We're bidding for fire brigade tenders, and they keep asking for the same thing: a drone that lifts a fire hose up to a facade or roof and sprays water or foam through a lance, fed by the pump on the ground. It has to carry 60 kg of hose, water and pull, and weigh no more than 150 kg all-up, because that's where the crews' licences stop. They want about 14 minutes of hover. The hose ends in a Storz 38 coupling. The pump gives 8 bar, we need at least 200 L/min out of the nozzle, and the water side gets tested at 16 bar. Their charging sets are for 52 V batteries.

Crews will start it from gaps 4 m wide between vehicles and bring it on a trailer bed of 2 by 4.5 m, lance included. One person in gloves changes the batteries, never lifting more than 20 kg. Two people carry the rest, at most 35 kg each, and nobody should need tools to get it ready. It works outdoors in spray, IP55, from -20 to 40 °C. One dead motor or battery must not bring it down. The pilot must be able to let go of a snagged hose, and someone on the ground must be able to cut all the drives.

Plan on 300 a year. This is a premium product: the tenders score safety and uptime above price, but price is still scored. We're a machining and assembly shop with a small crew of fitters and no composites workshop. We can pay for tooling, but each tool has to earn its keep at that volume.

# The design

**Lifting 150 kg from a 4 m gap**

The limit leaves 90 kg for the aircraft once the 60 kg hangs on it. Everything follows from lifting 150 kg in a 4 m gap, with one motor allowed to fail.

Four large single rotors would be simplest, but one failure drops the aircraft. Eight rotors in a flat ring save power: the ideal figure is about 9 kW against 13 kW for four stacked pairs. At this blade size, though, the ring is about 5.4 m wide. Shrunk to leave 0.4 m free on each side of the gap, its discs add up to 5.5 m², against 7.8 for the pairs. So I stack the rotors in four coaxial pairs, 1,165 mm from the centre. The discs are 1.57 m across, about 60 mm apart at their closest, and the aircraft is 3.24 m wide.

In a laden hover each pair lifts 37.5 kg. I estimate 1,220 rpm and 14.5 N m a motor, against a rating of 15. At 1,800 rpm a pair should lift 84 kg with 33 N m, and the motor's peak is 35. That is 336 kg in all, 2.2 times the weight. These figures assume efficient blades and need a thrust stand.

If one motor stops, its partner can give about 42 kg for seconds. A front corner, where the filled lance adds 2.3 kg, needs 39.8. That leaves 5 % on an estimate, so the motors must grow if the thrust stand shows less. The pilot drops the hose, and that corner then needs 90 / 4 + 2.3 = 24.8 kg. This takes about 19 N m, still above the rating, so the aircraft lands at once.

**A lance that doesn't move**

A swivelling nozzle is tempting. At 8 bar a 12 mm jet pushes back with 2 × 0.8 MPa × 113 mm² = 181 N. Swung 30 degrees, that is 90 N sideways at 3 m, or 270 N m of yaw. The rotors have about 4 × 29 = 116 N m to answer it. So the lance is fixed and the pilot aims with the aircraft. Holding 181 N against 150 kg takes a 7 degree lean, and the jet then points about 8 degrees down.

The nozzle ends 1.4 m beyond the discs, out of most of the downwash. The main tube is bought lined carbon, 46 mm outside. Ahead of it come 540 mm of 30 mm aluminium tube, which is lighter when full, and then the nozzle. Even so, the filled lance puts about 75 N m forward of centre. That adds 23 N to each front pair and takes its motors to about 15.4 N m, just over their rating. This stays open: packs or hook must move aft, or the motors need a higher rating.

Without losses the jet passes 40 m/s × 113 mm² = 270 L/min. The hose, the climb, the corner at the inlet and the 20 mm nipples take some of that. 200 L/min needs 4.4 bar at the nozzle, which leaves 3.6 bar for them, and every 10 m of height costs 1 bar.

The hose hangs on a bought 200 kg servo hook close to the centre, not on its coupling, and the coupling breaks away when the hook opens. Two 4.76 mm plates carry hook and lance between two cross tubes 606 mm apart. At 200 kg each plate sees about 149 N m on a 47 mm depth, or 85 MPa. The cross tubes see about 130 MPa, and 6061-T6 yields near 240.

**Arms that fold without tools**

Plug-in arms would leave crews handling wet high-current connectors, so the arms fold and their leads stay connected. A pair at full thrust bends the hinge with 824 N × 0.59 m = 486 N m. A pin and a hook would rattle under that. Instead, two cast halves butt on two small lands, 36 mm above and below the centre line and close to the pivot. An over-centre lever puts 4.3 kN in a link 106 mm from the pivot. With the lands 29 mm from it, they are clamped with 4.3 × 106 / 29 = 15.7 kN, and the joint starts to open near 560 N m. Disc springs hold the preload through frost and wear, and a sprung catch blocks the lever.

The carbon tubes are lightly loaded: the 66 mm stub sees 789 N m at the frame, or 126 MPa. Folded, the arms lie round the frame and the upper blades stand a little outward, about 1.6 m across in all. The lance stays on, for a length of 3.85 m.

Each controller has its own pair of 16 mm² leads inside the arm. They bend over soft trumpets at the hinge, and a loose twist in the stub pays out the 120 mm that folding takes.

**Two packs, and their current**

One battery would weigh 29 kg, over the one-person limit, and would be a single point of failure. Two packs of 14.7 kg hang low outside the legs and lift straight out, once any lower blade that stands over them is turned aside. A rebated corner keeps a reversed pack from going in.

At 18 kW and 52 V the aircraft draws 346 A, 173 A a pack, through 35 mm² leads and copper bus plates. Each pack has a normally open contactor. Its coil is fed through one contact of a remote cut-off receiver and one of a stop button, so either device cuts all eight drives. The button is for use with the rotors at rest; turning rotors are stopped by the remote cut-off. A single broken coil lead drops only one pack. The signal plugs under the belly are coded. Valve and altimeter share a code, as they are alike in voltage and pin-out. So do the two coils, but they use different poles, so swapped leads leave both contactors open.

**What 300 a year allows**

We buy carbon tubes, blades, stators, bearings, valve and hook. Parts made four or eight to an aircraft reach 1,200 to 2,400 a year. Hinge halves, motor bases and bells are therefore die-cast with draft and cored pockets, and machined only where other pieces fit. Frame corners and motor mounts are sawn from extrusions, so each has one constant section that is bored and tapped afterwards. Blade clamps are forged in 7075, because each blade pulls with about 0.25 kg × 0.33 m × 188² = 2.9 kN. Plates are laser-cut. Covers, carriers and battery cases are moulded. The legs are 32 mm tube, bent to 72 mm radius while soft and then aged.

**Putting it together**

The corners with their stubs go on the belly plate, followed by beams and bus plates. The arms come next, each with its motors, controllers and propellers already fitted. They are pinned and plugged in while the centre bay is open. Then the deck plate closes it with the electronics. The landing frame and the power box, wired on the bench, go on from below, and lance and batteries come last. All leads from the landing frame unplug under the belly, so it comes off with the deck shut. Motors come off closed, by screws reached between the bell's spokes.

**Check against the brief**

- 4 m gap: met, 3.24 m, with the lance pointing along the gap.
- Trailer bed: met, 1.6 × 3.85 m.
- Payload of 60 kg: hook and cradle meet it; thrust to be tested.
- 150 kg all-up: to be weighed. The 90 kg is an estimate with no reserve and may end near 92, which leaves 58 for the hose. At least 2 kg, plus the weight of the foot dampers it still needs, must come out of the airframe; where has to be worked out.
- 14 minutes: met only down to empty, 2 × 52 × 41 = 4,264 Wh / 18 kW = 14.2 minutes. With a fifth held back it is 11, and less in frost, so as a working time it is missed. Keeping that fifth takes 18 kW × 14 min / 0.8 = 5,250 Wh. These cells would add about 6 kg for it, so we need lighter ones that bear the peak current, or the buyer must choose between time and hose.
- 200 L/min: missed above about 36 m, where the climb alone takes the 3.6 bar. The other losses lower that height and have to be worked out, then tested. Going higher takes a wider nozzle, which pushes back harder near the ground.
- Foam: not shown. The plain nozzle draws in no air, so foam may need a nozzle of its own.
- 16 bar, IP55 and the temperature range: to be tested.
- Storz 38 and 52 V: met. Whether the charging sets end at 58.8 V and fit the packs' plug has to be asked of the buyer.
- Lifts: met, 14.7 kg a pack and about 30 kg each for two people. Gloves: to be tried on the latch's 12 × 6 mm knob, which may have to grow.
- Getting ready without tools: met, the arm levers close by hand with 135 N.
- Motor or pack failure: to be tested.
- Hose release and drive cut-off: provided, to be tested.
- Price: not costed, nor is each tool's payback. The side brackets need a left and a right die for 300 a year each.

Some weak spots remain. Full thrust on a snagged hose could pull 336 - 90 = 246 kg, above the hook's 200. While the hook is shut, the flight controller must therefore cap the total at 280 kg, which it works out from motor speeds and air density. That leaves 280 - 90 = 190 kg on the hook, and the aircraft can still lift 1.9 times its laden weight. The cap has to be set on the thrust stand, and the jerk of a slack hose pulled tight can still exceed 200 kg, so the hose needs a shock absorber, yet to be sized. The upper leg clips are meant for a safety strap on the hose, which could hold it after the hook opens: it must let go with the hook, or be left out. The hinge has only 15 % in hand, or 9 % once frost and wear take 5 % of its clamp, so its preload must rise if a pair lifts more than 84 kg. I expect local yielding at its sharp corners. Both castings need radii there, then a fatigue test and a load test to 1.5 × 486 = 729 N m, which will open the joint but must not break it. The bell's spokes are 12 mm wide, as 9.5 mm would be near their limit at peak torque. The extra width cuts their bending stress to (9.5 / 12)² = 63 %, an estimate to be tested. The legs have no dampers, so touchdown is limited to 0.5 m/s. A landing with a dead motor can be harder, so the feet need dampers, their stroke to be set by drop tests. Blades must be stowed before the arms fold, or one arm stops short. The flight controller's two plugs are not wired alike, so they are keyed differently. Several mouldings still have sharp inside corners, which need radii. Bent sheets have their cut edges brushed to a radius of 0.3 mm before bending, as those of the carrier rails and power box lid could otherwise cut a hand. The model that follows doesn't yet have the lighter airframe, the battery reserve, the cure for the nose-heavy lance, the wider nozzle, the hose's shock absorber, a safety strap that lets go, the foot dampers or the radii in hinges and mouldings, and these must be settled before its release.

design.py (build123d, millimetres) builds the pieces and their assembly, and ends with product, the parts list, where each made piece names the folder of its shop programs. Its other words: bodies: what moves as one, the first standing still; joins: how the copies of a body hold; joints: a tree, each at 0 in the pose drawn; stops: copies that meet at the end of a range; cables: drawn only; order: each copy with the way it comes from, and how far; show: about six seconds of the product at work; carries: the load of its use; yearly: how many are made in a year; spec: the ratings, loads, sizes and flows of such a product; drives: what moves each axis; tools: tool points with their payload; balances: it walks, flies, swims or balances. Part 1 of 5:

FILE: design.py
"""Firefighting drone: a coaxial octocopter with four folding arms, two low batteries and a hose lance."""

import functools
import math
from collections import namedtuple

from build123d import *


X, Y, Z = Vector(1, 0, 0), Vector(0, 1, 0), Vector(0, 0, 1)
SIDES = (1, -1)
HANDS, LEVELS = {"left": 1, "right": -1}, {"upper": 1, "lower": -1}
ROOT2 = math.sqrt(2)
G1 = 33.25  # ISO 228 G1 pipe thread, at every joint of the water way
PITCH = {3: 0.5, 4: 0.7, 5: 0.8, 6: 1.0, 8: 1.25, 10: 1.5, G1: 2.309}
CLEAR = {3: 3.4, 4: 4.5, 5: 5.5, 6: 6.6, 8: 8.4}
CORE = {**{d: d - pitch for d, pitch in PITCH.items()}, G1: 30.5}  # tap drills
CLINCH_HOLE, STANDOFF_HOLE = {4: 5.4, 5: 6.4}, 4.2  # for self-clinching nuts and M3 stand-offs
BOND = 0.2  # on the diameter of a bonded socket
SLIT = 2  # of a clamp
STOCK, FORGE_STOCK = 0.5, 1  # on faces that are machined: sawn or cast, and forged

# ------------------------------------------------------------------ modelling aids

# kind: "drill", "ream" or "tap" go right through; "blind" and "blind tap" end at depth.
Bore = namedtuple("Bore", "at along d depth kind")


def bores(points, along, d, depth, kind="drill"):
    return [Bore(Vector(p), Vector(along).normalized(), d, depth, kind) for p in points]


def rod(at, along, d, length):
    return Solid.make_cylinder(d / 2, length, Plane(Vector(at), z_dir=Vector(along)))


def brick(x0, x1, y0, y1, z0, z1):
    return Solid.make_box(abs(x1 - x0), abs(y1 - y0), abs(z1 - z0), Plane((min(x0, x1), min(y0, y1), min(z0, z1))))


def drilled(table):
    """The room that a table of holes takes; a blind thread has three pitches of core hole under it."""
    rooms = []
    for h in table:
        room = rod(h.at - h.along * 0.3, h.along, h.d, h.depth + (0.3 if "blind" in h.kind else 0.6))
        rooms.append(room.fuse(rod(h.at, h.along, CORE[h.d], h.depth + 3 * PITCH[h.d])) if h.kind == "blind tap" else room)
    return rooms


def outline(points, radius=0, plane=Plane.XY):
    """A closed wire through (u, v) or (u, v, radius), its corners rounded."""
    corners = []
    for k, p in enumerate(points):
        before, here, after = (Vector(*q[:2]) for q in (points[k - 1], p, points[(k + 1) % len(points)]))
        a, b, r = (before - here).normalized(), (after - here).normalized(), p[2] if len(p) > 2 else radius
        half = math.radians(a.get_angle(b)) / 2
        corners.append([here + a * (r / math.tan(half)), here + (a + b).normalized() * (r / math.sin(half) - r), here + b * (r / math.tan(half))] if r else [here])
    edges = []
    for corner, following in zip(corners, corners[1:] + corners[:1]):
        if len(corner) == 3:
            edges.append(Edge.make_three_point_arc(*corner))
        if (following[0] - corner[-1]).length > 1e-6:
            edges.append(Edge.make_line(corner[-1], following[0]))
    return plane.location * Wire(edges)


def shape(points, radius=0, plane=Plane.XY):
    area = sum(p[0] * q[1] - q[0] * p[1] for p, q in zip(points, [*points[1:], points[0]]))
    return Face(outline(points if area > 0 else points[::-1], radius, plane))


def both(half):
    """A half outline and its mirror image about the u axis."""
    return [*half, *((p[0], -p[1], *p[2:]) for p in reversed(half))]


def octagon(u, v, corner):
    return both([(u, v - corner), (u - corner, v), (corner - u, v), (-u, v - corner)])


def oblong(u, v):
    return both([(u, v), (-u, v)])


def inset(points, by):
    """An outline that runs anticlockwise, drawn in on every side; a corner keeps its own radius."""
    moved = []
    for k, p in enumerate(points):
        a, b = ((Vector(*q[:2]) - Vector(*r[:2])).normalized() for q, r in ((p, points[k - 1]), (points[(k + 1) % len(points)], p)))
        q = Vector(*p[:2]) + Z.cross(a + b) * (by / (1 + a.dot(b)))
        moved.append((q.X, q.Y, *p[2:]))
    return moved


def faceted(levels):
    """A body with ruled facets through levels of (height or plane, outline, corner radius)."""
    return Solid.make_loft([outline(points, r, at if isinstance(at, Plane) else Plane.XY.offset(at)) for at, points, r in levels], ruled=True)


def eased(solid, radius, way=Z):
    """A body with the edges rounded that run round its last face along way."""
    return solid.fillet(radius, solid.faces().sort_by(Axis((0, 0, 0), way))[-1].edges())


def inside_corners(body, shortest=0, least=50):
    """The edges at which a body's faces meet in a hollow corner of more than so many degrees."""
    sides = {}
    for face in body.faces():
        for edge in face.edges():
            sides.setdefault(edge, []).append((face.normal_at(edge @ 0.5), edge % 0.5))
    turn = lambda a, b: math.degrees(math.atan2(b[0].cross(a[0]).dot(a[1]), a[0].dot(b[0])))
    return ShapeList(edge for edge, pair in sides.items() if len(pair) == 2 and edge.length > shortest and turn(*pair) > least)


def at_height(edges, *heights):
    return [edge for edge in edges if any(all(abs((edge @ u).Z - z) < 0.01 for u in (0, 0.5, 1)) for z in heights)]


def prism(points, low, high, radius=0, plane=Plane.XY):
    """An outline drawn out square to its plane."""
    return Solid.extrude(shape(points, radius, plane.offset(low)), plane.z_dir * (high - low))


def taper(at, along, d0, d1, length):
    """A drafted sleeve or core pin."""
    return Solid.make_cone(d0 / 2, d1 / 2, length, Plane(Vector(at), z_dir=Vector(along)))


def lane(*stations):
    """A room along x, through stations of (x, y0, y1, z0, z1) with rounded corners."""
    return faceted([(Plane.YZ.offset(x), [(y1, z1), (y0, z1), (y0, z0), (y1, z0)], 1.2) for x, y0, y1, z0, z1 in stations])


def turned(points):
    """A body of revolution about z, from its (radius, z) outline."""
    return Solid.revolve(shape(points, plane=Plane.XZ), 360, Axis.Z)


def cone(at, r0, r1, height):
    """A drafted boss or core pin on an upright axis; a negative height points down."""
    return Solid.make_cone(r0, r1, abs(height), Plane(Vector(at), z_dir=Z * math.copysign(1, height)))


def polar(radius, angle, z=0):
    return Vector(radius * math.cos(math.radians(angle)), radius * math.sin(math.radians(angle)), z)


def around(solid, count, start=0):
    return [Rot(0, 0, start + 360 * k / count) * solid for k in range(count)]


def four(u, v, z=0):
    return [Vector(a * u, b * v, z) for a in SIDES for b in SIDES]


def spoked(inner, outer, width, angle):
    """The four windows that spokes leave between a hub and a rim."""
    with BuildSketch() as windows:
        Circle(outer)
        Circle(inner, mode=Mode.SUBTRACT)
        with PolarLocations(0, 2, angular_range=180):
            Rectangle(3 * outer, width, mode=Mode.SUBTRACT)
        fillet(windows.vertices(), 3)
    return Rot(0, 0, angle) * windows.sketch


def tube(d, wall, length, holes=()):
    """A sawn tube along x."""
    with BuildPart() as part:
        with BuildSketch(Plane.YZ):
            Circle(d / 2)
            Circle(d / 2 - wall, mode=Mode.SUBTRACT)
        extrude(amount=length)
        if holes:
            add(drilled(holes), mode=Mode.SUBTRACT)
    return part.part


def plate(profile, thickness, holes=(), plane=Plane.XY):
    """A flat cut piece, or a sawn length of profile, with its holes."""
    with BuildPart() as part:
        with BuildSketch(plane):
            add(profile)
        extrude(amount=thickness)
        if holes:
            add(drilled(holes), mode=Mode.SUBTRACT)
    return part.part


def slit():
    """The gap of a clamp, from its bore downward."""
    return shape([(SLIT / 2, 0), (-SLIT / 2, 0), (-SLIT / 2, -60), (SLIT / 2, -60)])


def ring(outer, inner, height):
    with BuildPart() as part:
        with BuildSketch():
            Circle(outer / 2)
            Circle(inner / 2, mode=Mode.SUBTRACT)
        extrude(amount=height)
    return part.part


# ------------------------------------------------------------------ main sizes

ARM_Z = 750
ROTOR_R = 1165
ARM_ANGLES = {"front right": -45, "rear right": -135, "rear left": 135, "front left": 45}
ROTOR_TILT = 4  # each pair of motors leans toward the middle
THIN, SHEET, PLATE = 1.9, 2.28, 4.76

# ------------------------------------------------------------------ centre frame

FRAME_HALF, FRAME_H = 176, 42
CORNER_R, CORNER_LENGTH, CORNER_W = 208, 79, 41
CORNER_FACE = FRAME_HALF * ROOT2 - CORNER_R
WING_END, WING_T = 58, 4
SOCKET = 76
CABLE_WAY = 50  # through the corners
STUB_D, STUB_WALL = 66, 2
CORNER_PIN = -68
CORNER_SCREWS = [(x, s * 34.5) for x in (-16, -72) for s in SIDES]
WING_SCREWS = (66, 84)
BEAM_HALF, BEAM_T, BEAM_RIB, BEAM_WEB = 94, 12, 9, 2
BEAM_Y = FRAME_HALF - WING_T
BEAM_SCREW, POD_SCREW, BEAM_HOLE_Z, BEAM_WAY = 30, 44, 18, 16
DECK_Z = ARM_Z + FRAME_H + SHEET
BELLY_Z = ARM_Z - FRAME_H - THIN


def wing_screw(along, side):
    """Where a beam's screw meets a corner's wing, and the way it comes from."""
    return Vector((along + FRAME_HALF) / ROOT2 - CORNER_R, side * (FRAME_HALF - along) / ROOT2, 0), Vector(1, side, 0).normalized()


CORNER_HOLES = [h for s in SIDES for h in bores([(x, y, s * FRAME_H) for x, y in CORNER_SCREWS], -Z * s, 6, 15, "blind tap") + bores([(CORNER_PIN, 0, s * FRAME_H)], -Z * s, 6, 10, "tap")]
WING_HOLES = [h for s in SIDES for a in WING_SCREWS for h in bores([wing_screw(a, s)[0]], -wing_screw(a, s)[1], CLEAR[5], WING_T)]


def corner_profile():
    tip, _ = wing_screw(WING_END, 1)
    step = WING_T / ROOT2
    with BuildSketch() as profile:
        add(shape(both([(0, CORNER_FACE, 3), (tip.X, tip.Y, 1), (tip.X - step, tip.Y - step, 1), (CORNER_FACE - 2 * step - CORNER_W, CORNER_W, 1.5), (-CORNER_LENGTH, CORNER_W, 3)])))
        add(shape(both([(-12, 28), (-22.5, 28), (-22.5, 38.5), (-65.5, 38.5), (-65.5, 11), (-61, 7)]), 3), mode=Mode.SUBTRACT)
    return profile.sketch


def make_frame_corner():
    profile = corner_profile()
    with BuildPart() as part:
        extrude(profile, amount=FRAME_H, both=True)
        add([rod(X, -X, STUB_D + BOND, SOCKET + 1), rod(X, -X, CABLE_WAY, CORNER_LENGTH + 2)], mode=Mode.SUBTRACT)
        add(drilled(CORNER_HOLES + WING_HOLES), mode=Mode.SUBTRACT)
    return part.part


BEAM_HOLES = [
    *(h for s in SIDES for h in bores([(a * BEAM_SCREW, -BEAM_T / 2, s * FRAME_H) for a in SIDES], -Z * s, 6, BEAM_RIB, "tap")),
    *bores([(s * a, 0, 0) for s in SIDES for a in WING_SCREWS], -Y, 5, BEAM_RIB, "tap"),
    *bores([(s * POD_SCREW, 0, 0) for s in SIDES], -Y, 4, BEAM_RIB, "tap"),
    *bores([(0, 0, BEAM_HOLE_Z)], -Y, BEAM_WAY, BEAM_WEB),
]


def beam_profile():
    inner, mid = FRAME_H - BEAM_RIB, 5
    return shape(both([(0, FRAME_H), (-BEAM_T, FRAME_H), (-BEAM_T, inner), (-BEAM_WEB, inner, 2), (-BEAM_WEB, mid, 2), (-BEAM_RIB, mid)]), 0.5)


def make_frame_beam():
    return plate(beam_profile(), 2 * BEAM_HALF, BEAM_HOLES, Plane.YZ.offset(-BEAM_HALF))


FRAME_PINS = [polar(CORNER_R + CORNER_PIN, a) for a in ARM_ANGLES.values()]
CORNER_POINTS = [Vector(CORNER_R + x, y).rotate(Axis.Z, a) for a in ARM_ANGLES.values() for x, y in CORNER_SCREWS]
BEAM_POINTS = [Vector(s * BEAM_SCREW, BEAM_Y - BEAM_T / 2).rotate(Axis.Z, a) for a in (0, 90, 180, 270) for s in SIDES]
FRAME_POINTS = CORNER_POINTS + BEAM_POINTS + FRAME_PINS
FRAME_OUTLINE = octagon(FRAME_HALF, FRAME_HALF, CORNER_FACE * ROOT2)

# Bus plates, fuses and sockets in the centre bay
BUS_HALF, BUS_BAND, SOCKET_R, SOCKET_WAY = (58, 49), 20, 55, 14
MINUS_Z, SOCKET_TOP, PLUS_Z = -12, 4, 18  # the faces that bear on the sockets and on their fuses
BUS_POINTS = [polar(SOCKET_R, a) for a in ARM_ANGLES.values()]
FUSE_POINTS = [Vector(SOCKET_R, s * SOCKET_WAY).rotate(Axis.Z, a) for a in ARM_ANGLES.values() for s in SIDES]
ARM_PORTS = {f"{name} {level}": Vector(SOCKET_R + 25, s * SOCKET_WAY).rotate(Axis.Z, a) for name, a in ARM_ANGLES.items() for level, s in LEVELS.items()}
PLUS_X, MINUS_X, LEAD_D = 16, 48, 12
# Every lead from the landing frame plugs in under the belly, so box and frame come off with the deck shut
BUS_SOCKET_D, BUS_SOCKET_END, BUS_WAY, SIGNAL_D = 18, BELLY_Z - 6, 24, 12
BELLY_WAYS = [Vector(s * x, 0) for s in SIDES for x in (PLUS_X, MINUS_X)]
SIGNAL_SOCKETS = {"coil left": Vector(84, 26), "altimeter": Vector(84, 0), "coil right": Vector(84, -26),
                  "pack left": Vector(110, 39), "valve": Vector(110, 13), "release": Vector(110, -13), "pack right": Vector(110, -39)}
# M12 codings to IEC 61076-2-101 keep each lead to its socket. Valve and altimeter, alike in voltage and pin-out, share the plain A coding;
# the left coil has poles 1 and 2 of its plug and the right one 3 and 4, so swapped coil leads leave both contactors open
SIGNAL_CODES = {"release": "B", "pack left": "C", "pack right": "P", "coil left": "D", "coil right": "D"}
DRAINS, DRAIN_D = [-X * 150, Y * 100, -Y * 100], 5  # clear of the landing brackets and the nose tub


def plus_profile():
    with BuildSketch() as profile:
        Circle(PLUS_X + 11)
        with PolarLocations(0, 4, 45):
            Rectangle(SOCKET_R, BUS_BAND, align=(Align.MIN, Align.CENTER))
        with PolarLocations(SOCKET_R, 4, 45):
            SlotCenterToCenter(2 * SOCKET_WAY, 18, rotation=90)
        with Locations(*FUSE_POINTS):
            Circle(CLEAR[6] / 2, mode=Mode.SUBTRACT)
        with Locations(*(X * s * PLUS_X for s in SIDES)):
            Circle(CLEAR[8] / 2, mode=Mode.SUBTRACT)
    return profile.sketch


def make_plus_plate():
    return plate(plus_profile(), SHEET)


def minus_profile():
    u, v = BUS_HALF
    with BuildSketch() as profile:
        RectangleRounded(2 * u, 2 * v, 18)
        RectangleRounded(2 * (u - BUS_BAND), 2 * (v - BUS_BAND), 10, mode=Mode.SUBTRACT)
        with Locations(*BUS_POINTS):
            Circle(CLEAR[6] / 2, mode=Mode.SUBTRACT)
        with Locations(*(X * s * MINUS_X for s in SIDES)):
            Circle(CLEAR[8] / 2, mode=Mode.SUBTRACT)
    return profile.sketch


def make_minus_plate():
    return plate(minus_profile(), SHEET)


def belly_profile():
    with BuildSketch() as profile:
        add(shape(FRAME_OUTLINE, 3))
        with Locations(*FRAME_POINTS, *BUS_POINTS):
            Circle(CLEAR[6] / 2, mode=Mode.SUBTRACT)
        with Locations(*BELLY_WAYS):
            Circle(BUS_WAY / 2, mode=Mode.SUBTRACT)
        with Locations(*SIGNAL_SOCKETS.values()):
            Circle(SIGNAL_D / 2 + 0.15, mode=Mode.SUBTRACT)
        with Locations(*DRAINS):
            Circle(DRAIN_D / 2, mode=Mode.SUBTRACT)
    return profile.sketch


def make_belly_plate():
    return plate(belly_profile(), THIN)


# ------------------------------------------------------------------ nose, hood and pods

WALL = 2.5
RIM = 2.5  # the upright band at a moulding's parting
NOSE_RIM = both([(420, 50), (350, 92), (70, 92), (35, 56)])
NOSE_SHOULDER = both([(409, 45), (347, 86), (116, 86), (82, 50)])
NOSE_TOP = both([(391, 38), (342, 75), (128, 75), (102, 44)])
NOSE_SHOULDER_Z, NOSE_H = 54, 66
NOSE_EARS = [(Vector(215, s * 101), s * 90) for s in SIDES] + [(Vector(390, s * 79), s * 59) for s in SIDES]
NOSE_REAR_EARS = [(Vector(46, s * 80), s * 136) for s in SIDES]
EAR_R, EAR_T, GASKET, GASKET_GAP = 6.5, 3, 2, 1.35
RADAR_X, RADOME_R, TOWER_Z, TOWER_TOP, RADOME_H = 308, 59.5, 110, 124, 147
RADAR_SCREWS = [polar(36, a) for a in (60, 180, 300)]
RADOME_SCREWS, RADOME_SCREW_Z, RADOME_GRIP = (0, 120, 240), 6, 5.72
GNSS_X = 168
BOARD_X, BOARD_HALF, BOARD_LIFT = 268, (80, 70), 10 - SHEET
BOARD_HOLES = [Vector(x, s * (BOARD_HALF[1] - 5)) for x in (-75, 0, 75) for s in SIDES]
DECK_WAYS, DECK_WAY_D, ANTENNA_WAY = [Vector(80, 0), Vector(353, 0)], 32, 14
CONTROLLER_AT, RADIO_AT, CAMERA_AT, RECEIVER_AT = Vector(125, 0), Vector(236, 0), Vector(390, 0), Vector(305, -40)
LOOM_X, LOOM_Z, LOOM_PITCH, STOP_CLIPS = 160, 33, 3.7, (45, 8)  # a clip takes the loom's pull off the board's plugs; each stop lead has two of its own
MODULE_SCREWS = [CONTROLLER_AT + Y * s * 30 for s in SIDES], [RADIO_AT + Y * s * 28 for s in SIDES], [CAMERA_AT + Y * s * 32 for s in SIDES]
HOOD_X, HOOD_H, HOOD_PEAK = -29, 41, 51
HOOD_EARS = [(Vector(0, s * 52), s * 90) for s in SIDES]
DECK_NUTS, DECK_POSTS = [ear for ear, _ in NOSE_REAR_EARS] + [ear + X * HOOD_X for ear, _ in HOOD_EARS], [p + X * BOARD_X for p in BOARD_HOLES]
DECK_HOLES = bores([p + Z * SHEET for p in DECK_NUTS], -Z, CLINCH_HOLE[4], SHEET) + bores([p + Z * SHEET for p in DECK_POSTS], -Z, STANDOFF_HOLE, SHEET)


def ear_outline(grow=0):
    """A screw ear that points along +x, its hole at the origin."""
    r = EAR_R + grow
    return both([(r, r, r - 0.5), (-10.5, r + 1.5, 0.5)])


def ears(table, z0, z1):
    """Screw ears between two heights, drafted from the first."""
    return [Pos(at) * Rot(0, 0, angle) * faceted([(z0, ear_outline(), 0), (z1, ear_outline(-0.15), 0)]) for at, angle in table]


def deck_profile():
    with BuildSketch() as profile:
        add(shape(FRAME_OUTLINE, 3))
        add(shape(NOSE_RIM, 14))
        add([Pos(at) * Rot(0, 0, angle) * shape(ear_outline(1.5)) for at, angle in NOSE_EARS])
        with Locations(*FRAME_POINTS):
            Circle(CLEAR[6] / 2, mode=Mode.SUBTRACT)
        with Locations(*(at for at, _ in NOSE_EARS), *(p for points in MODULE_SCREWS for p in points)):
            Circle(CLEAR[4] / 2, mode=Mode.SUBTRACT)
        with Locations(*DECK_WAYS):
            Circle(DECK_WAY_D / 2, mode=Mode.SUBTRACT)
        with Locations(X * HOOD_X):
            Circle(ANTENNA_WAY / 2, mode=Mode.SUBTRACT)
    return profile.sketch


def make_deck_plate():
    return plate(deck_profile(), SHEET, DECK_HOLES)


def nose_gasket_profile():
    return Face(outline(NOSE_RIM, 14), [outline(inset(NOSE_RIM, 7), 7)])


def make_nose_gasket():
    return plate(nose_gasket_profile(), GASKET)


def eye_plane(side):
    """The upper middle of a rear facet of the nose cover, where a vision camera sits."""
    low, high = ([Vector(x, side * y, z) for x, y in points[2:4]] for points, z in ((NOSE_RIM, GASKET_GAP), (NOSE_SHOULDER, NOSE_SHOULDER_Z)))
    a, b = (low[0] + low[1]) / 2, (high[0] + high[1]) / 2
    return Plane(a + (b - a) * 0.72, z_dir=(low[0] - low[1]).cross(b - a) * -side)


NOSE_HOLES = [h for s in SIDES for h in bores([eye_plane(s).origin], -eye_plane(s).z_dir, 8, WALL + 0.5)] \
    + [h for a in RADOME_SCREWS for h in bores([polar(RADOME_R - 2.5, a, TOWER_Z + RADOME_SCREW_Z) + X * RADAR_X], -polar(1, a), CLEAR[3], 4)]


def nose_room():
    shell = faceted([(GASKET_GAP - 1, inset(NOSE_RIM, WALL), 11.5), (NOSE_SHOULDER_Z - 1, inset(NOSE_SHOULDER, WALL), 11.5), (NOSE_H - WALL, inset(NOSE_TOP, 1), 11)])
    tower = turned([(0, NOSE_H - 6), (66.8, NOSE_H - 6), (RADOME_R - 2.5, TOWER_Z - 2.5, 1.3), (RADOME_R - 5.4, TOWER_Z - 2.5, 1.3), (RADOME_R - 5.8, TOWER_TOP - WALL, 1.3), (0, TOWER_TOP - WALL)])
    return shell.fuse(Pos(RADAR_X, 0) * tower)


def nose_cover_moulding():
    with BuildPart() as part:
        add(faceted([(GASKET_GAP, NOSE_RIM, 14), (NOSE_SHOULDER_Z, NOSE_SHOULDER, 14), (NOSE_H, NOSE_TOP, 12)]))
        add(Pos(RADAR_X, 0) * turned([(0, NOSE_H - 2), (71, NOSE_H - 2), (71, NOSE_H), (68.2, NOSE_H, 2), (RADOME_R, TOWER_Z), (RADOME_R - 2.75, TOWER_Z), (RADOME_R - 3, TOWER_TOP, 2), (0, TOWER_TOP)]))
        add(ears(NOSE_EARS + NOSE_REAR_EARS, GASKET_GAP, GASKET_GAP + EAR_T))
        add(nose_room(), mode=Mode.SUBTRACT)
        add(Pos(RADAR_X - RADOME_R, 0, TOWER_Z) * brick(-3, 2.7, -3, 3, -0.8, 1), mode=Mode.SUBTRACT)  # drain notch, which also clears the radome's gate
        add([cone(at + Z * GASKET_GAP, 5, 4.9, -GASKET_GAP) for at, _ in NOSE_EARS + NOSE_REAR_EARS])  # stops that limit the gasket's squeeze
        add([cone(at, 2.25, 2.4, 5) for at, _ in NOSE_EARS + NOSE_REAR_EARS], mode=Mode.SUBTRACT)
        add(drilled(bores([p + Vector(RADAR_X, 0, TOWER_TOP) for p in RADAR_SCREWS], -Z, CLEAR[4], WALL)), mode=Mode.SUBTRACT)
        add(drilled(bores([(RADAR_X, 0, TOWER_TOP), (GNSS_X, 0, NOSE_H)], -Z, ANTENNA_WAY, WALL)), mode=Mode.SUBTRACT)
    return part.part


def finished(moulding, holes):
    with BuildPart() as part:
        add(moulding)
        add(drilled(holes), mode=Mode.SUBTRACT)
    return part.part


def make_nose_cover():
    return finished(nose_cover_moulding(), NOSE_HOLES)


RADOME_HOLES = [h for a in RADOME_SCREWS for h in bores([polar(RADOME_R, a, RADOME_SCREW_Z)], -polar(1, a), CLEAR[3], 3)]


def radome_room():
    r, top = RADOME_R - WALL, RADOME_H - WALL
    return turned([(0, -1), (r, -1), (r - 1.6, top - 26), (r - 3, top - 23), (r - 3.4, top - 11.5, 3), (r - 12.7, top, 4), (0, top)])


def radome_moulding():
    with BuildPart() as part:
        add(turned([(0, 0), (RADOME_R, 0), (RADOME_R - 1.6, RADOME_H - 24), (RADOME_R - 3.1, RADOME_H - 24), (RADOME_R - 3.4, RADOME_H - 13, 5), (RADOME_R - 14, RADOME_H, 6), (0, RADOME_H)]))
        add(radome_room(), mode=Mode.SUBTRACT)
    return part.part


def make_radome():
    return finished(radome_moulding(), RADOME_HOLES)


# The tub is a wedge whose forked tail runs aft under the belly, on both sides of the plugs; the frame's front beam closes it behind
TUB_STEP, TUB_TAIL = BELLY_Z - DECK_Z + SHEET - 0.3, [(124, 92, 8), (103, 74, 5), (125, 46, 8)]
TUB_RIM = both([(420, 50), (350, 92), *TUB_TAIL])
TUB_WAIST = both([(414, 48), (349, 91), *((x + 1, y - 1, r) for x, y, r in TUB_TAIL)])
TUB_CHINE = both([(298, 42), (250, 88), (24, 88, 8), (4, 73, 4), (25, 45, 8)])
TUB_FLOOR = both([(259, 24), (226, 62), (26, 66, 8), (6, 62, 2), (16, 40, 8)])
CHINE_PLANE, TUB_PLANE = Plane(Location((104, 0, -92), (0, 13, 0))), Plane(Location((120, 0, -98.5), (0, 19, 0)))
WINDOW_D, WINDOW_Z, WINDOW_Y = 26, -30, 20  # camera windows
WINDOW_WAY = Vector(-TUB_STEP - RIM, 0, TUB_WAIST[0][0] - TUB_RIM[0][0]).normalized()
WINDOWS = [Vector(TUB_RIM[0][0] + (TUB_WAIST[0][0] - TUB_RIM[0][0]) * (WINDOW_Z + RIM) / (TUB_STEP + RIM), s * WINDOW_Y, WINDOW_Z) for s in SIDES]
TUB_VENTS = [TUB_PLANE.from_local_coords((u, s * 50, 0)) for u in (84, 118) for s in SIDES]
TUB_HOLES = bores(WINDOWS, -WINDOW_WAY, WINDOW_D, WALL) + bores(TUB_VENTS, TUB_PLANE.z_dir, 10, WALL) \
    + bores([TUB_PLANE.from_local_coords((251, 0, 0))], TUB_PLANE.z_dir, 3, WALL)  # the last one drains the lowest point


def tub_room():
    hollow = faceted([(1, inset(TUB_RIM, WALL - 0.1), 11.6), (TUB_STEP + 3, inset(TUB_WAIST, WALL), 11.5), (CHINE_PLANE.offset(3.2), inset(TUB_CHINE, 2.3), 9),
                      (CHINE_PLANE.offset(1.7), inset(TUB_CHINE, 3.5), 8), (TUB_PLANE.offset(WALL), inset(TUB_FLOOR, 0.8), 9)])
    return [hollow, prism([(90, 2), (90, TUB_STEP), (FRAME_HALF + 0.1, TUB_STEP, 0.5), (FRAME_HALF + 1.1, 2)], -100, 100, plane=Plane.XZ)]


def nose_tub_moulding():
    with BuildPart() as part:
        add(faceted([(0, TUB_RIM, 14), (-RIM, TUB_RIM, 14), (TUB_STEP + 2, TUB_WAIST, 14), (CHINE_PLANE.offset(2), TUB_CHINE, 11), (CHINE_PLANE.offset(-0.5), inset(TUB_CHINE, 2), 9), (TUB_PLANE, TUB_FLOOR, 10)]))
        add(ears(NOSE_EARS, 0, -EAR_T))
        for room in tub_room():
            add(room, mode=Mode.SUBTRACT)
        add(drilled(bores([at for at, _ in NOSE_EARS], -Z, CLEAR[4], EAR_T)), mode=Mode.SUBTRACT)
    return part.part


def make_nose_tub():
    return finished(nose_tub_moulding(), TUB_HOLES)


# The hood: a faceted base round the antenna, and a crest that rises to a peak over its front
HOOD_RIM = octagon(43, 43, 22)
HOOD_SHOULDER, HOOD_TOP = inset(HOOD_RIM, 1.5), both([(16, 12), (2, 28), (-22, 28), (-36, 14)])
HOOD_CREST = both([(40, 18), (18, 40), (4, 40), (-14, 16)]), both([(39.4, 14), (22, 32), (4, 32), (-8, 14)]), both([(24, 4), (20, 9), (12, 9), (8, 4)])


def hood_body(by, low):
    base = faceted([(low, inset(HOOD_RIM, by), 6 - by), (31 - 0.4 * by, inset(HOOD_SHOULDER, by), 6 - by), (HOOD_H - by, inset(HOOD_TOP, 0.4 * by), 4 - 0.4 * by)])
    crest = faceted([(z, inset(points, by * share), r) for z, points, share, r in zip((20, 40 - 0.4 * by, HOOD_PEAK - by), HOOD_CREST, (1, 1, 0.3), (4, 4, 2))])
    return base.fuse(crest)


def hood_room():
    return hood_body(WALL, -1)


def make_rear_hood():
    with BuildPart() as part:
        add(hood_body(0, 0))
        add(ears(HOOD_EARS, 0, EAR_T))
        add(hood_room(), mode=Mode.SUBTRACT)
        add(drilled(bores([at for at, _ in HOOD_EARS], Z, CLEAR[4], EAR_T)), mode=Mode.SUBTRACT)
    return part.part


# The right pod, y up and z outward: a gabled post, a sunk panel, and a deep block under a visor. The left one is its mirror image
POD_POST, POD_PANEL, POD_BLOCK = [(-78, -43), (-78, 43), (-114, 43), (-114, -43)], [(-20, -40), (-20, 40), (-90, 40), (-90, -40)], [(58, -43), (58, 43), (-28, 43), (-28, -43)]
POD_DEPTH, POST_DEPTH, BLOCK_DEPTH = 24, 36, 40
POD_CRESTS = [([(-79, 42), (-79, 49.5), (-95, 56), (-113, 49.5), (-113, 42)], POST_DEPTH - 9), ([(57, 42), (57, 55), (-4, 55), (-8, 50), (-27, 50), (-27, 42)], BLOCK_DEPTH - 5)]
POD_SCREWS = [Vector(s * POD_SCREW, 0, POD_DEPTH) for s in SIDES]


def pod_body(by, low):
    def step(plan, depth, bevel):
        knee = depth - bevel - 0.4 * by
        return faceted([(low, inset(plan, by), 5 - by), (knee, inset(plan, by + 0.6), 5 - by), (depth - by, inset(plan, 0.6 + bevel + 0.4 * by), 3 - 0.4 * by)])

    return step(POD_PANEL, POD_DEPTH, 2.5).fuse(step(POD_POST, POST_DEPTH, 7), step(POD_BLOCK, BLOCK_DEPTH, 3))


def pod_crests(by, low):
    return [faceted([(low, inset(plan, by), 1.2), (depth - by, inset(plan, by + 0.5), 1)]) for plan, depth in POD_CRESTS]


def pod_room():
    """The hollow, and the pockets that core the gable and the visor from behind."""
    pockets = [[(-81.5, 43), (-81.5, 48), (-95, 53.5), (-110.5, 48), (-110.5, 43)], [(54.5, 43), (54.5, 52.5), (-3, 52.5), (-7, 47.5), (-24.5, 47.5), (-24.5, 43)]]
    cores = [eased(faceted([(-1, plan, 1.4), (depth - WALL, inset(plan, 0.35), 1.2)]), 1) for plan, (_, depth) in zip(pockets, POD_CRESTS)]
    return [pod_body(WALL, -1), *cores]


@functools.cache
def make_right_side_pod():
    well = POD_SCREWS[0]
    with BuildPart() as part:
        add([pod_body(0, 0), *pod_crests(0, 0)])
        add([brick(8, 10, -50, 50, BLOCK_DEPTH - 0.7, 50), brick(-30, 8, -28, -26.5, BLOCK_DEPTH - 0.7, 50), brick(-66, -64.5, -39, 39, POD_DEPTH - 0.7, 30)], mode=Mode.SUBTRACT)  # panel seams
        add(pod_room(), mode=Mode.SUBTRACT)
        add([cone(p - Z, 4.8, 4.4, 1 - POD_DEPTH - WING_T) for p in POD_SCREWS] + [cone(well - Z * WALL, 6.3, 6.7, BLOCK_DEPTH - POD_DEPTH + 1)])
        add([cone(p - Z * (POD_DEPTH + WING_T), 2.2, 2.55, POD_DEPTH + WING_T) for p in POD_SCREWS] + [cone(well, 4.2, 4.5, BLOCK_DEPTH - POD_DEPTH)], mode=Mode.SUBTRACT)
    return part.part


def make_left_side_pod():
    return mirror(make_right_side_pod(), Plane.XZ)


# ------------------------------------------------------------------ arm tubes and hinge

HINGE_R, HINGE_PIN_X, OUTER_PIN_X = 575, 48, 56
ARM_D, ARM_WALL = 60, 2
INNER_END, INNER_SLEEVE, INNER_SOCKET, OUTER_END, OUTER_SLEEVE, OUTER_SOCKET, SLEEVE_DRAFT = 100, 71, 64, 78, 66, 72, 0.036
HINGE_WAY, GUIDE_SEAT = 58, (62, 1.5)
PIVOT_Y, PIVOT_D, PIVOT_LENGTH, LUG_R, FOLD = -54, 12, 70, 13, 135
# Both halves share one knuckle: a lens with a crown of R340, cut to a plan whose flanks run off the pivot's lug
KNUCKLE_H, CROWN_R, KNUCKLE_EDGE, FLANK, CHEEK, BAY_FLOOR = 41.5, 340, 2.5, 25, 29, 28
FLANK_APEX = PIVOT_Y - LUG_R / math.cos(math.radians(FLANK))
# A disc spring between bush and lug leaves 8 N m of friction, which keeps a folded arm on its stop
BARREL_H, BUSH_D, BUSH_FLANGE, FRICTION_H, THRUST_SEAT = 22, 14, 1, 1.4, (-17, PIVOT_Y + 10, 14.287)
RIB_X, RIB_Y, NECK_X, NECK_Y = 33, -45, 9, -39  # two ribs tie each lug back to the inner half, and a neck ties the barrel to the outer half's wall
FORK = (-BARREL_H - BUSH_FLANGE, BARREL_H + BUSH_FLANGE + FRICTION_H)
LUG_FACES = tuple(sum(FORK) / 2 + s * (PIVOT_LENGTH / 2 - 0.1) for s in (-1, 1))
# The halves bear on two lands only, high and low on the pivot's side, where the link's 4.3 kN clamp them with 15.7 kN.
# The lower land starts to lift at 560 N m; full thrust bends the joint with 486 N m
LANDS, LAND_Z, FACE_RELIEF = (-34, -16), (33, 39.6), 0.4
LATCH_Y, LINK_X, LEVER_X, LINK_D, LINK_PIN, LEVER_HALF = 52, -37, 22, 6, (8, 70), 28.5
CAM_R, CAM_THROW, OVER_CENTRE, BARREL_D, HORN_TOP, LINK_BOSS = 12, 2.5, 10, 14, 58, 12
CAM_AT = polar(CAM_THROW, 180 - OVER_CENTRE)
SENSOR_X, SENSOR_D, SENSOR_LENGTH = 68, 6, 10  # the lock sensor lies under the lever's foot, which carries its magnet
ESC_R, ESC_WAY_X, ESC_WAY = 960, 30, 24
MOUNT_X, MOUNT_PIN, MOUNT_SOCKET = (-42, 35), -32, 20
MOUNT = Location((ROTOR_R, 0, 0), (0, -ROTOR_TILT, 0))
STUB_START, ARM_START = CORNER_R - SOCKET, HINGE_R + OUTER_END - OUTER_SOCKET
STUB_LENGTH, ARM_LENGTH = HINGE_R - INNER_END + INNER_SOCKET - STUB_START, ROTOR_R + MOUNT_SOCKET - ARM_START
STUB_HOLES = bores([(r - STUB_START, 0, STUB_D / 2) for r in (CORNER_R + CORNER_PIN, HINGE_R - HINGE_PIN_X)], -Z, 6.2, STUB_D)
# At full thrust the arm tube has 60 MPa beside its cable way, which lies near the rotor; the laminate bears 600
ARM_HOLES = bores([(HINGE_R + OUTER_PIN_X - ARM_START, 0, ARM_D / 2)], -Z, 6.2, ARM_D) \
    + bores([(MOUNT * Pos(MOUNT_PIN, 0, ARM_D / 2 + 3)).position - X * ARM_START], -Z.rotate(Axis.Y, -ROTOR_TILT), 6.2, ARM_D + 1) \
    + bores([(ESC_R + ESC_WAY_X - ARM_START, 0, ARM_D / 2)], -Z, ESC_WAY, ARM_D) \
    + bores([(HINGE_R + SENSOR_X - ARM_START, ARM_D / 2, 0)], -Y, SENSOR_D + 0.2, ARM_WALL + 1)


def make_stub_tube():
    return tube(STUB_D, STUB_WALL, STUB_LENGTH, STUB_HOLES)


def make_arm_tube():
    return tube(ARM_D, ARM_WALL, ARM_LENGTH, ARM_HOLES)


def flank(x):
    return x, FLANK_APEX + abs(x) * math.tan(math.radians(FLANK))


def crown(x, y=0):
    return KNUCKLE_H - CROWN_R + math.sqrt(CROWN_R ** 2 - x * x - y * y)


KNUCKLE_PLAN = [(0, FLANK_APEX, LUG_R), (*flank(58), 20), (77, -8, 12), (73, 22, 12), (32, 63, 30), (0, 64.5, 100), (-48, 63, 11), (-60, 26, 40), (-76, 0, 14), (*flank(-46), 40)]
PIVOT = Y * PIVOT_Y


@functools.cache
def knuckle():
    rim = math.sqrt(CROWN_R ** 2 - (CROWN_R - KNUCKLE_H) ** 2)
    with BuildPart() as part:
        with BuildSketch(Plane.XZ):
            with BuildLine():
                RadiusArc((0, KNUCKLE_H), (rim, 0), CROWN_R)
                RadiusArc((rim, 0), (0, -KNUCKLE_H), CROWN_R)
                Line((0, -KNUCKLE_H), (0, KNUCKLE_H))
            make_face()
        revolve(axis=Axis.Z)
        add(prism(KNUCKLE_PLAN, -50, 50), mode=Mode.INTERSECT)
        fillet([edge for edge in part.edges() if 20 < abs((edge @ 0.5).Z) < crown(60)], KNUCKLE_EDGE)
    return part.part.solid()


def hinge_lands(way):
    """The two lands of the half that lies that way from the joint, with their stock."""
    pad = lambda s: [(y, s * z) for y, z in ((LANDS[0], LAND_Z[0]), (LANDS[1], LAND_Z[0]), (LANDS[1], LAND_Z[1]), (LANDS[0], LAND_Z[1] - 0.8))][::s]
    return [faceted([(Plane.YZ.offset(way * x), inset(pad(s), by), 1) for x, by in ((1, 0), (-STOCK, 0.1))]) for s in SIDES]


def hinge_way(way, depth):
    """The cable way and the lead guide's seat, which are cored from the joint."""
    return taper(-X * way, X * way, HINGE_WAY + 0.3, HINGE_WAY + 0.3 - 0.05 * (depth + 1), depth + 1).fuse(taper(-X * way, X * way, GUIDE_SEAT[0] + 0.2, GUIDE_SEAT[0], GUIDE_SEAT[1] + 1))


def hinge_sleeve(way, end, d):
    return taper(X * way * FACE_RELIEF, X * way, d + SLEEVE_DRAFT * end, d, end + STOCK - FACE_RELIEF)


def socket_core(way, end, d, depth):
    return taper(X * way * (end + 1), -X * way, d - STOCK, d - STOCK - SLEEVE_DRAFT * depth, depth + 1 - STOCK)


def latch_bay(way, start, end, sleeve):
    """The room between the cheeks, beside the sleeve."""
    return lane((way * start, BAY_FLOOR, 80, -CHEEK, CHEEK), (way * end, BAY_FLOOR - 2, 80, -CHEEK - 1.6, CHEEK + 1.6)).cut(sleeve)


# Pockets core each half out from the joint, between its sleeve and its skin, above and below. Stations: depth, y from, y to, z from, z to
CHEEK_POCKET = [(-1, 21, 40, 30.9, 37.4), (14, 21.3, 36.5, 31.3, 37), (29, 21.6, 28, 31.6, 36.6)]
INNER_POCKETS = [[(-1, -40.9, -19.5, 14, 33), (34, -40.3, -20.2, 15, 32.5)], [(30, -40.2, -20.6, 15.2, 32.4), (45, -39.5, -21.2, 17, 32.2), (55, -28, -22, 27, 32)], [(-1, -15.8, 19, 20, 38.8), (34, -15.4, 19, 20, 37)], [(30, -15.3, -10.5, 32, 36.9), (43, -15.1, -11.5, 32.3, 36.2)],
                 [(-1, 16, 25.3, 23.5, 37.9), (34, 16, 24.5, 24, 36.6)], [(30, 16.5, 24.4, 28, 36.5), (45, 17.5, 24.1, 29.2, 35.3), (56, 20.2, 23.9, 30, 33.4)], CHEEK_POCKET]
OUTER_POCKETS = [[(-1, -33.6, -13.6, 12.5, 33), (57, -32.8, -15.5, 14, 32.2), (64.5, -24, -18, 26.5, 31.3)], [(-1, -15.8, 18, 25, 38.8), (45, -15.3, 18, 25, 35.6)],
                 [(-1, 13.6, 25.3, 24, 37.8), (45.5, 14.6, 24.3, 25.5, 34.9), (66, 17.5, 23.7, 27, 31.5)], CHEEK_POCKET]


def hinge_hollow(way, rooms, pockets, sleeve):
    """Rooms and pockets, less the wall round the bore, whose outline is (radius, depth)."""
    rooms = [*rooms, *(lane(*((way * x, y0, y1, *sorted((s * z0, s * z1))) for x, y0, y1, z0, z1 in stations)) for stations in pockets for s in SIDES)]
    return (Part() + rooms - Rot(0, 90 * way, 0) * turned([(0, -30), *sleeve, (0, 80)])).solids()


def inner_hinge_room():
    """What the core forms: the cable way, the fork with its haunches, the hollow behind the flank, and the pockets."""
    low, high = FORK[0] + STOCK, FORK[1] - STOCK
    fork = lane((LUG_R + 1, -80, -24, low - 0.3, high + 0.3), (-47, -80, -25, low + 0.9, high - 0.9))
    behind = prism([(20, -90), (20, 0), (-46, 0), (-46, -41, 2), (-40, flank(40)[1] + 3.6, 6), (-20, flank(20)[1] + 3.2), (-20, -90)], -40, 40)
    sleeve = [(32.2, -30), (33.4, 33), (35.5, 33), (36.4, 80)]
    haunches = [prism([(-21, z), (THRUST_SEAT[0] + 0.5, z), (-21, z - s * 4.5)], -flank(20)[1] - 3, 70, plane=Plane.XZ) for s, z in zip(SIDES, (high, low))]
    return [hinge_way(-1, INNER_END - INNER_SOCKET + STOCK), *hinge_hollow(-1, [(fork & behind).cut(*haunches)], INNER_POCKETS, sleeve)]


def inner_hinge_cores(side):
    """A slide's two pins: the pivot's bore, and the window between the lug's two ribs"""
    window = [(3 - LUG_R, RIB_Y, 1.5), (-RIB_X, RIB_Y), (-RIB_X, flank(RIB_X)[1] + 5), (-LUG_R, flank(LUG_R)[1] + 6.5, 1.5)]
    return [cone(PIVOT + Z * side * BARREL_H, 5, 5.8, side * (KNUCKLE_H - BARREL_H)), faceted([(side * z, inset(window, by), 1) for z, by in ((BARREL_H - 1, 0.3), (KNUCKLE_H, -0.5))])]

@functools.cache
def inner_hinge_casting():
    sleeve = hinge_sleeve(-1, INNER_END, INNER_SLEEVE)
    lug = prism([(-FACE_RELIEF, 90), (-120, 90), (-120, -90), (-FACE_RELIEF, -90)], -50, 50).fuse(rod(PIVOT - Z * 50, Z, 2 * LUG_R - 0.1, 100))
    with BuildPart() as part:
        add(knuckle() & lug)
        add(latch_bay(-1, -1, 80, sleeve), mode=Mode.SUBTRACT)
        add([sleeve, *hinge_lands(-1)])
        for room in (*inner_hinge_room(), socket_core(-1, INNER_END, STUB_D + BOND, INNER_SOCKET), *inner_hinge_cores(1), *inner_hinge_cores(-1)):
            add(room, mode=Mode.SUBTRACT)
    return part.part


LUG_SEAT, PIN_SEAT, PIN_SEAT_Z = 20, 12, 34
INNER_HINGE_SEATS = [h for s, z in zip((-1, 1), LUG_FACES) for h in bores([PIVOT + Z * s * KNUCKLE_H], -Z * s, LUG_SEAT, KNUCKLE_H - abs(z), "blind")] \
    + [h for s in SIDES for h in bores([(LINK_X, LATCH_Y, s * KNUCKLE_H)], -Z * s, PIN_SEAT, KNUCKLE_H - PIN_SEAT_Z, "blind")]
INNER_HINGE_HOLES = [
    *bores([PIVOT + Z * LUG_FACES[1]], -Z, PIVOT_D + 0.03, LUG_FACES[1] - LUG_FACES[0], "ream"),
    *bores([(LINK_X, LATCH_Y, PIN_SEAT_Z)], -Z, LINK_PIN[0] - 0.02, 2 * PIN_SEAT_Z, "ream"),
    *(h for s in SIDES for h in bores([(-HINGE_PIN_X, 0, s * 38.7)], -Z * s, 6, 6.7, "tap")),
]


def make_inner_hinge():
    casting, (end, side, d) = inner_hinge_casting(), THRUST_SEAT
    with BuildPart() as part:
        add(casting)
        add([brick(0, 2, LANDS[0] - 2, LANDS[1] + 2, -50, 50), brick(-INNER_END, -120, -50, 50, -50, 50), rod(-X * INNER_END, X, STUB_D + BOND, INNER_SOCKET)], mode=Mode.SUBTRACT)
        with BuildSketch(Plane.YZ.offset(end)):
            with Locations((side - LUG_R, FORK[0] + d / 2), (side - LUG_R, FORK[1] - d / 2)):
                SlotCenterToCenter(2 * LUG_R, d)
        extrude(amount=LUG_R - end, mode=Mode.SUBTRACT)
        add(drilled(INNER_HINGE_SEATS + INNER_HINGE_HOLES), mode=Mode.SUBTRACT)
    return part.part


HORN_X, LUG_ROOM = LEVER_X + CAM_AT.X - CAM_R, 2 * LUG_R + 1
OUTER_HINGE_HOLES = bores([PIVOT + Z * BARREL_H], -Z, BUSH_D, 2 * BARREL_H, "ream") + [h for s in SIDES for h in bores([(OUTER_PIN_X, 0, s * 37.5)], -Z * s, 6, 8.5, "tap")]
SENSOR_HOLE = bores([(SENSOR_X, OUTER_SLEEVE / 2 + 0.3, 0)], -Y, SENSOR_D + 0.1, 4.3)


def outer_hinge_room():
    """What the core forms: the cable way, the notch for the link, the pockets, the hollow behind the neck, and the room of the lugs. Its slanted wall meets their flanks when the arm is folded."""
    across = polar(1, 270 - FLANK + FOLD)
    stop = [PIVOT + across * LUG_R - Z.cross(across) * run for run in (0, 30)]
    plan = shape([(-20, PIVOT_Y + LUG_R), (0, PIVOT_Y + LUG_R), (NECK_X + 1, NECK_Y - 4), *((p.X, p.Y) for p in stop), (-20, stop[1].Y)]) + Pos(PIVOT) * Face(Wire.make_circle(LUG_ROOM / 2 - 0.2))
    lugs = [Solid.extrude(Pos(0, 0, s * BARREL_H) * plan.face(), Z * s * 20) & lane((-21, -90, 0, *sorted((s * (BARREL_H + 0.2), s * 60))), (30, -90, 0, *sorted((s * (BARREL_H + 1.2), s * 60)))) for s in SIDES]
    notch = lane((-1, LATCH_Y - LINK_BOSS / 2 - 0.15, 80, -7.4, 7.4), (HORN_X + 3, LATCH_Y - LINK_BOSS / 2 + 0.05, 80, -7, 7))
    behind_neck = lane((-1, -37, -30, -7.5, 7.5), (2 * NECK_X, -36, -30, -6.7, 6.7))
    return [hinge_way(1, OUTER_END - OUTER_SOCKET + STOCK), notch, *lugs, *hinge_hollow(1, [behind_neck], OUTER_POCKETS, [(31.8, -30), (33.5, 80)])]


def outer_hinge_cores(side):
    """A slide's two pins: the pivot's bore, and the window between barrel, flank and sleeve."""
    window = [(NECK_X, NECK_Y, 2), (NECK_X, flank(NECK_X)[1] + 5.7), (55, flank(55)[1] + 3.6), (55, -36), (32, -36, 20)]
    core = faceted([(side * z, inset(window, by), 1) for z, by in ((0, 0.5), (KNUCKLE_H, -0.2))])
    return [cone(PIVOT, 6, 6.9, side * 34), core.cut(cone(PIVOT - Z * side, LUG_R, LUG_R - 0.8, side * 44))]


def outer_hinge_horn():
    """The cam bears on this wall, under a lip that keeps the link in."""
    seat = LATCH_Y + CAM_AT.Y
    with BuildSketch() as plan:
        add(shape([(FACE_RELIEF, 20), (HORN_X, 20), (HORN_X, seat), (HORN_X + 3, seat), (HORN_X + 3, HORN_TOP - 0.4), (FACE_RELIEF, HORN_TOP)]))
        with Locations((HORN_X + CAM_R, seat)):
            Circle(CAM_R, mode=Mode.SUBTRACT)
    return Solid.extrude(Pos(0, 0, -CHEEK - 1) * plan.face(), Z * 2 * (CHEEK + 1))


@functools.cache
def outer_hinge_casting():
    sleeve = hinge_sleeve(1, OUTER_END, OUTER_SLEEVE)
    outside = prism([(12, flank(12)[1] + 3), (80, flank(80)[1] + 0.5), (80, -90), (12, -90)], -40, 40)
    grooves = [lane((19, -90, 0, *sorted((s * 20.5, s * 25.5))), (75, -90, 0, *sorted((s * 15, s * 27)))) & outside for s in SIDES]
    with BuildPart() as part:
        add(knuckle() & brick(FACE_RELIEF, 100, -90, 90, -50, 50))
        add([latch_bay(1, -1, 80, sleeve), *grooves], mode=Mode.SUBTRACT)
        add([sleeve, outer_hinge_horn(), rod(PIVOT - Z * (BARREL_H + 2), Z, 2 * LUG_R - 0.1, 2 * (BARREL_H + 2)), *hinge_lands(1)])
        for room in (*outer_hinge_room(), socket_core(1, OUTER_END, ARM_D + BOND, OUTER_SOCKET), *outer_hinge_cores(1), *outer_hinge_cores(-1)):
            add(room, mode=Mode.SUBTRACT)
    return part.part


def make_outer_hinge():
    casting = outer_hinge_casting()
    with BuildPart() as part:
        add(casting)
        add([brick(0, -2, LANDS[0] - 2, LANDS[1] + 2, -50, 50), brick(OUTER_END, 100, -50, 50, -50, 50), rod(X * OUTER_END, -X, ARM_D + BOND, OUTER_SOCKET)], mode=Mode.SUBTRACT)
        add([rod(PIVOT + Z * s * BARREL_H, Z * s, LUG_ROOM, 20) for s in SIDES], mode=Mode.SUBTRACT)
        add(drilled(OUTER_HINGE_HOLES + SENSOR_HOLE), mode=Mode.SUBTRACT)
    return part.part


# In each half the leads bend over a trumpet of three diameters' radius; the two beads meet and seal the spread arm
GUIDE_THROAT, GUIDE_BEND, GUIDE_LENGTH, GUIDE_BEAD = 16, 19, 19, 0.3
GUIDE_MOUTH = [(GUIDE_THROAT, GUIDE_LENGTH), (GUIDE_THROAT + 0.2, 4, GUIDE_BEND), (30.1, -GUIDE_BEAD)]


def make_lead_guide():
    flange, skirt = (GUIDE_SEAT[0] - BOND) / 2, (HINGE_WAY - BOND) / 2
    return revolved([*GUIDE_MOUTH, (flange - 0.3, -GUIDE_BEAD), (flange, 0), (flange, GUIDE_SEAT[1]), (skirt, GUIDE_SEAT[1]), (skirt, 5.5), (skirt - 1.5, 5.5), (skirt - 1.6, 4),
                     (GUIDE_THROAT + 2.3, 6.6, 12), (GUIDE_THROAT + 2, GUIDE_LENGTH)])


# With 4.3 kN in the link the lever passes its dead centre with 135 N at its tip, which lies in a notch of the collar
LEVER_FORK, LEVER_SLOT, LEVER_GRIP, LEVER_LENGTH, TONGUE = 14.6, (10, 22), 57, 70, (-2, 2.5, 9)
LEVER_FOOT = Vector(SENSOR_X - LEVER_X, OUTER_SLEEVE / 2 + 1 - LATCH_Y)
LEVER_HOLES = bores([Z * LEVER_HALF], -Z, BARREL_D, 2 * LEVER_HALF, "ream")


def latch_lever_profile():
    under, over, _ = TONGUE
    handle = shape([(CAM_AT.X, CAM_AT.Y + CAM_R - 0.5), (CAM_AT.X, CAM_AT.Y), (CAM_AT.X + CAM_R, CAM_AT.Y), (9.9, 6.8, 1.5), (20, 6.4, 20), (54, under, 20), (LEVER_LENGTH, under, 1.5), (LEVER_LENGTH, over, 1.5), (56, over, 20), (20, 11.6, 40)])
    with BuildSketch() as profile:
        add(handle)
        with Locations(CAM_AT):
            Circle(CAM_R)
    return profile.sketch


def from_parting(points, radius, way):
    """A side view of the lever, drawn in (1) or out (-1) by the draft on both sides of the parting."""
    return faceted([(Plane.XZ.offset(-CAM_AT.Y - y), inset(points, way * 0.026 * abs(y)), radius) for y in (-20, 0, 14)])


def lever_cores(side):
    return cone((0, 0, 0), 5.9, 6.7, side * (LEVER_HALF + 1))


@functools.cache
def latch_lever_casting():
    profile, tongue, (through, hollow) = latch_lever_profile(), TONGUE[2], LEVER_SLOT
    side = both([(LEVER_LENGTH + 2, tongue), (LEVER_GRIP, tongue), (LEVER_GRIP, 17, 3), (10.5, 22), (10.5, LEVER_HALF), (-20, LEVER_HALF)])
    slot = [(through, -LEVER_FORK / 2), (through, LEVER_FORK / 2), (-20, LEVER_FORK / 2), (-20, -LEVER_FORK / 2)]
    with BuildPart() as part:
        extrude(profile, amount=LEVER_HALF + 1, both=True)
        add(from_parting(side, 1, 1), mode=Mode.INTERSECT)
        add([from_parting(slot, 1, -1), lane((through - 2, -20, 7.3, -7.2, 7.2), (hollow, -20, 5.6, -7.2, 7.2)) & brick(through - 2, hollow - 8, -30, 30, -9, 9)], mode=Mode.SUBTRACT)
        add(taper(LEVER_FOOT, Y, 9, 10, 1.5 - LEVER_FOOT.Y))
        add([taper(LEVER_FOOT, Y, SENSOR_D + 0.3, SENSOR_D - 0.4, 15), lever_cores(1), lever_cores(-1)], mode=Mode.SUBTRACT)
    return part.part


def make_latch_lever():
    return finished(latch_lever_casting(), LEVER_HOLES)


# The link: an upright barrel on its pin, a web with a boss for the stud, and a ribbed face that closes the latch's bay
LINK_BARREL, LINK_FACE, LINK_RIBS, LINK_END = 21, (43, 6.3, 8.6, 27), range(15, 41, 5), LEVER_X - LINK_X - 4.9
LINK_HOLES, STUD_HOLE = bores([Z * LEVER_HALF], -Z, LINK_PIN[0] + 0.1, 2 * LEVER_HALF, "ream"), bores([X * LINK_END], -X, LINK_D, 14, "blind tap")


def stud_core():
    return taper(X * (LINK_END + 1), -X, 4.6, 3.8, 17.5)


@functools.cache
def latch_link_casting():
    length, inner, outer, half = LINK_FACE
    drafted = lambda points, z, by, r: faceted([(h, inset(points, b), r) for h, b in ((-z, by), (0, 0), (z, by))])
    with BuildPart() as part:
        add([cone((0, 0, 0), LINK_BARREL / 2, LINK_BARREL / 2 - 0.5, s * LEVER_HALF) for s in SIDES])
        add(drafted([(3, inner), (length, inner), (length, outer + 0.4), (3, outer + 0.4)], half, 0.45, 0.6))
        add([drafted([(x - 1.3, inner + 1), (x + 1.3, inner + 1), (x + 1.3, outer + 1.4), (x - 1.3, outer + 1.4)], half - 1, 0.45, 0.6) for x in LINK_RIBS])
        add(drafted([(3, -8), (34, -4.5), (34, inner + 1), (3, inner + 1)], 2.5, 0.1, 1))
        add(Pos(1 - LINK_BARREL / 2, 0) * drafted(oblong(1.1, 3.5), 3, 0.06, 0.5))  # the gate's pad
        add(Pos(LINK_END - 2, 0) * drafted(oblong(2, LINK_BOSS / 2 + 0.1), LEVER_FORK / 2 - 0.2, 0.15, 0.5))  # a square end in the barrel's notch keeps the lever upright
        add([taper(X * 26, X, 4, LINK_BOSS, 15), rod(X * 41, X, LINK_BOSS, LINK_END - 41), drafted([(33, 0), (36.5, 0), (36.5, inner + 1), (33, inner + 1)], 2.5, 0.1, 1)])
        add([stud_core(), *(cone((0, 0, 0), 3.1, 3.8, s * LEVER_HALF) for s in SIDES)], mode=Mode.SUBTRACT)
    return part.part


def make_latch_link():
    return finished(latch_link_casting(), LINK_HOLES + STUD_HOLE)


BARREL_R = BARREL_D / 2 - 0.025
BARREL = [(0, -LEVER_HALF), (BARREL_R - 0.6, -LEVER_HALF), (BARREL_R, 0.6 - LEVER_HALF), (BARREL_R, LEVER_HALF - 0.6), (BARREL_R - 0.6, LEVER_HALF), (0, LEVER_HALF)]
# The barrel pulls on the link's stud through disc springs of 5.5 kN/mm, so frost and wear take 5 % of the clamp at most.
# The nut sets them; the barrel stands 0.4 off the link's boss, which keeps them loaded while the latch is open
BARREL_FLAT, SPRING_STACK, STUD_LENGTH, STUD_DEPTH = 4.5, 7.2, 35, 11
BARREL_HOLES = bores([-X * BARREL_FLAT], X, LINK_D + 0.2, 2 * BARREL_FLAT)


def make_latch_barrel():
    with BuildPart() as part:
        add(turned(BARREL))
        add([brick(s * BARREL_FLAT, s * BARREL_D, -BARREL_D, BARREL_D, -LEVER_FORK / 2, LEVER_FORK / 2) for s in SIDES], mode=Mode.SUBTRACT)
        add(drilled(BARREL_HOLES), mode=Mode.SUBTRACT)
    return part.part


COLLAR_T, COLLAR_R, COLLAR_EAR, COLLAR_SCREW, ARM_COLLAR_T = 9.53, 655, 52, 45, 12.7
STUB_COLLAR_R, STUB_COLLAR_SCREW = 322, -46
COLLAR_HOLES = bores([(ARM_COLLAR_T / 2, 9, COLLAR_SCREW)], -Y, CLEAR[4], 8) + bores([(ARM_COLLAR_T / 2, 9, -COLLAR_SCREW)], -Y, 4, 8, "tap")
# The collar's half on the latch's side is the lever's stop, and carries the plunger that drops in front of its tongue
PLUNGER_D, PLUNGER_PIN, PLUNGER_BODY, PLUNGER_STROKE = 8, 4, 13, 6
CATCH_AT, CATCH_NOTCH = Vector(ARM_COLLAR_T / 2, LATCH_Y + TONGUE[1] + PLUNGER_PIN / 2 + 0.2, 23), 10
CATCH_HOLE = bores([CATCH_AT], -Z, PLUNGER_D, CATCH_AT.Z - CATCH_NOTCH, "tap")
STUB_COLLAR_HOLES = bores([(COLLAR_T / 2, 8, STUB_COLLAR_SCREW)], -Y, CLEAR[4], 7) + bores([(COLLAR_T / 2, -1, STUB_COLLAR_SCREW)], -Y, 4, 7, "tap")


def arm_collar_profile():
    with BuildSketch() as profile:
        Circle(ARM_D / 2 + 6)
        RectangleRounded(18, 2 * COLLAR_EAR, 2)
        Circle(ARM_D / 2, mode=Mode.SUBTRACT)
        add(shape([(1, 60), (-60, 60), (-60, -60), (1, -60)]), mode=Mode.SUBTRACT)
    return profile.sketch


def make_arm_collar():
    return plate(arm_collar_profile(), ARM_COLLAR_T, COLLAR_HOLES, Plane.YZ)
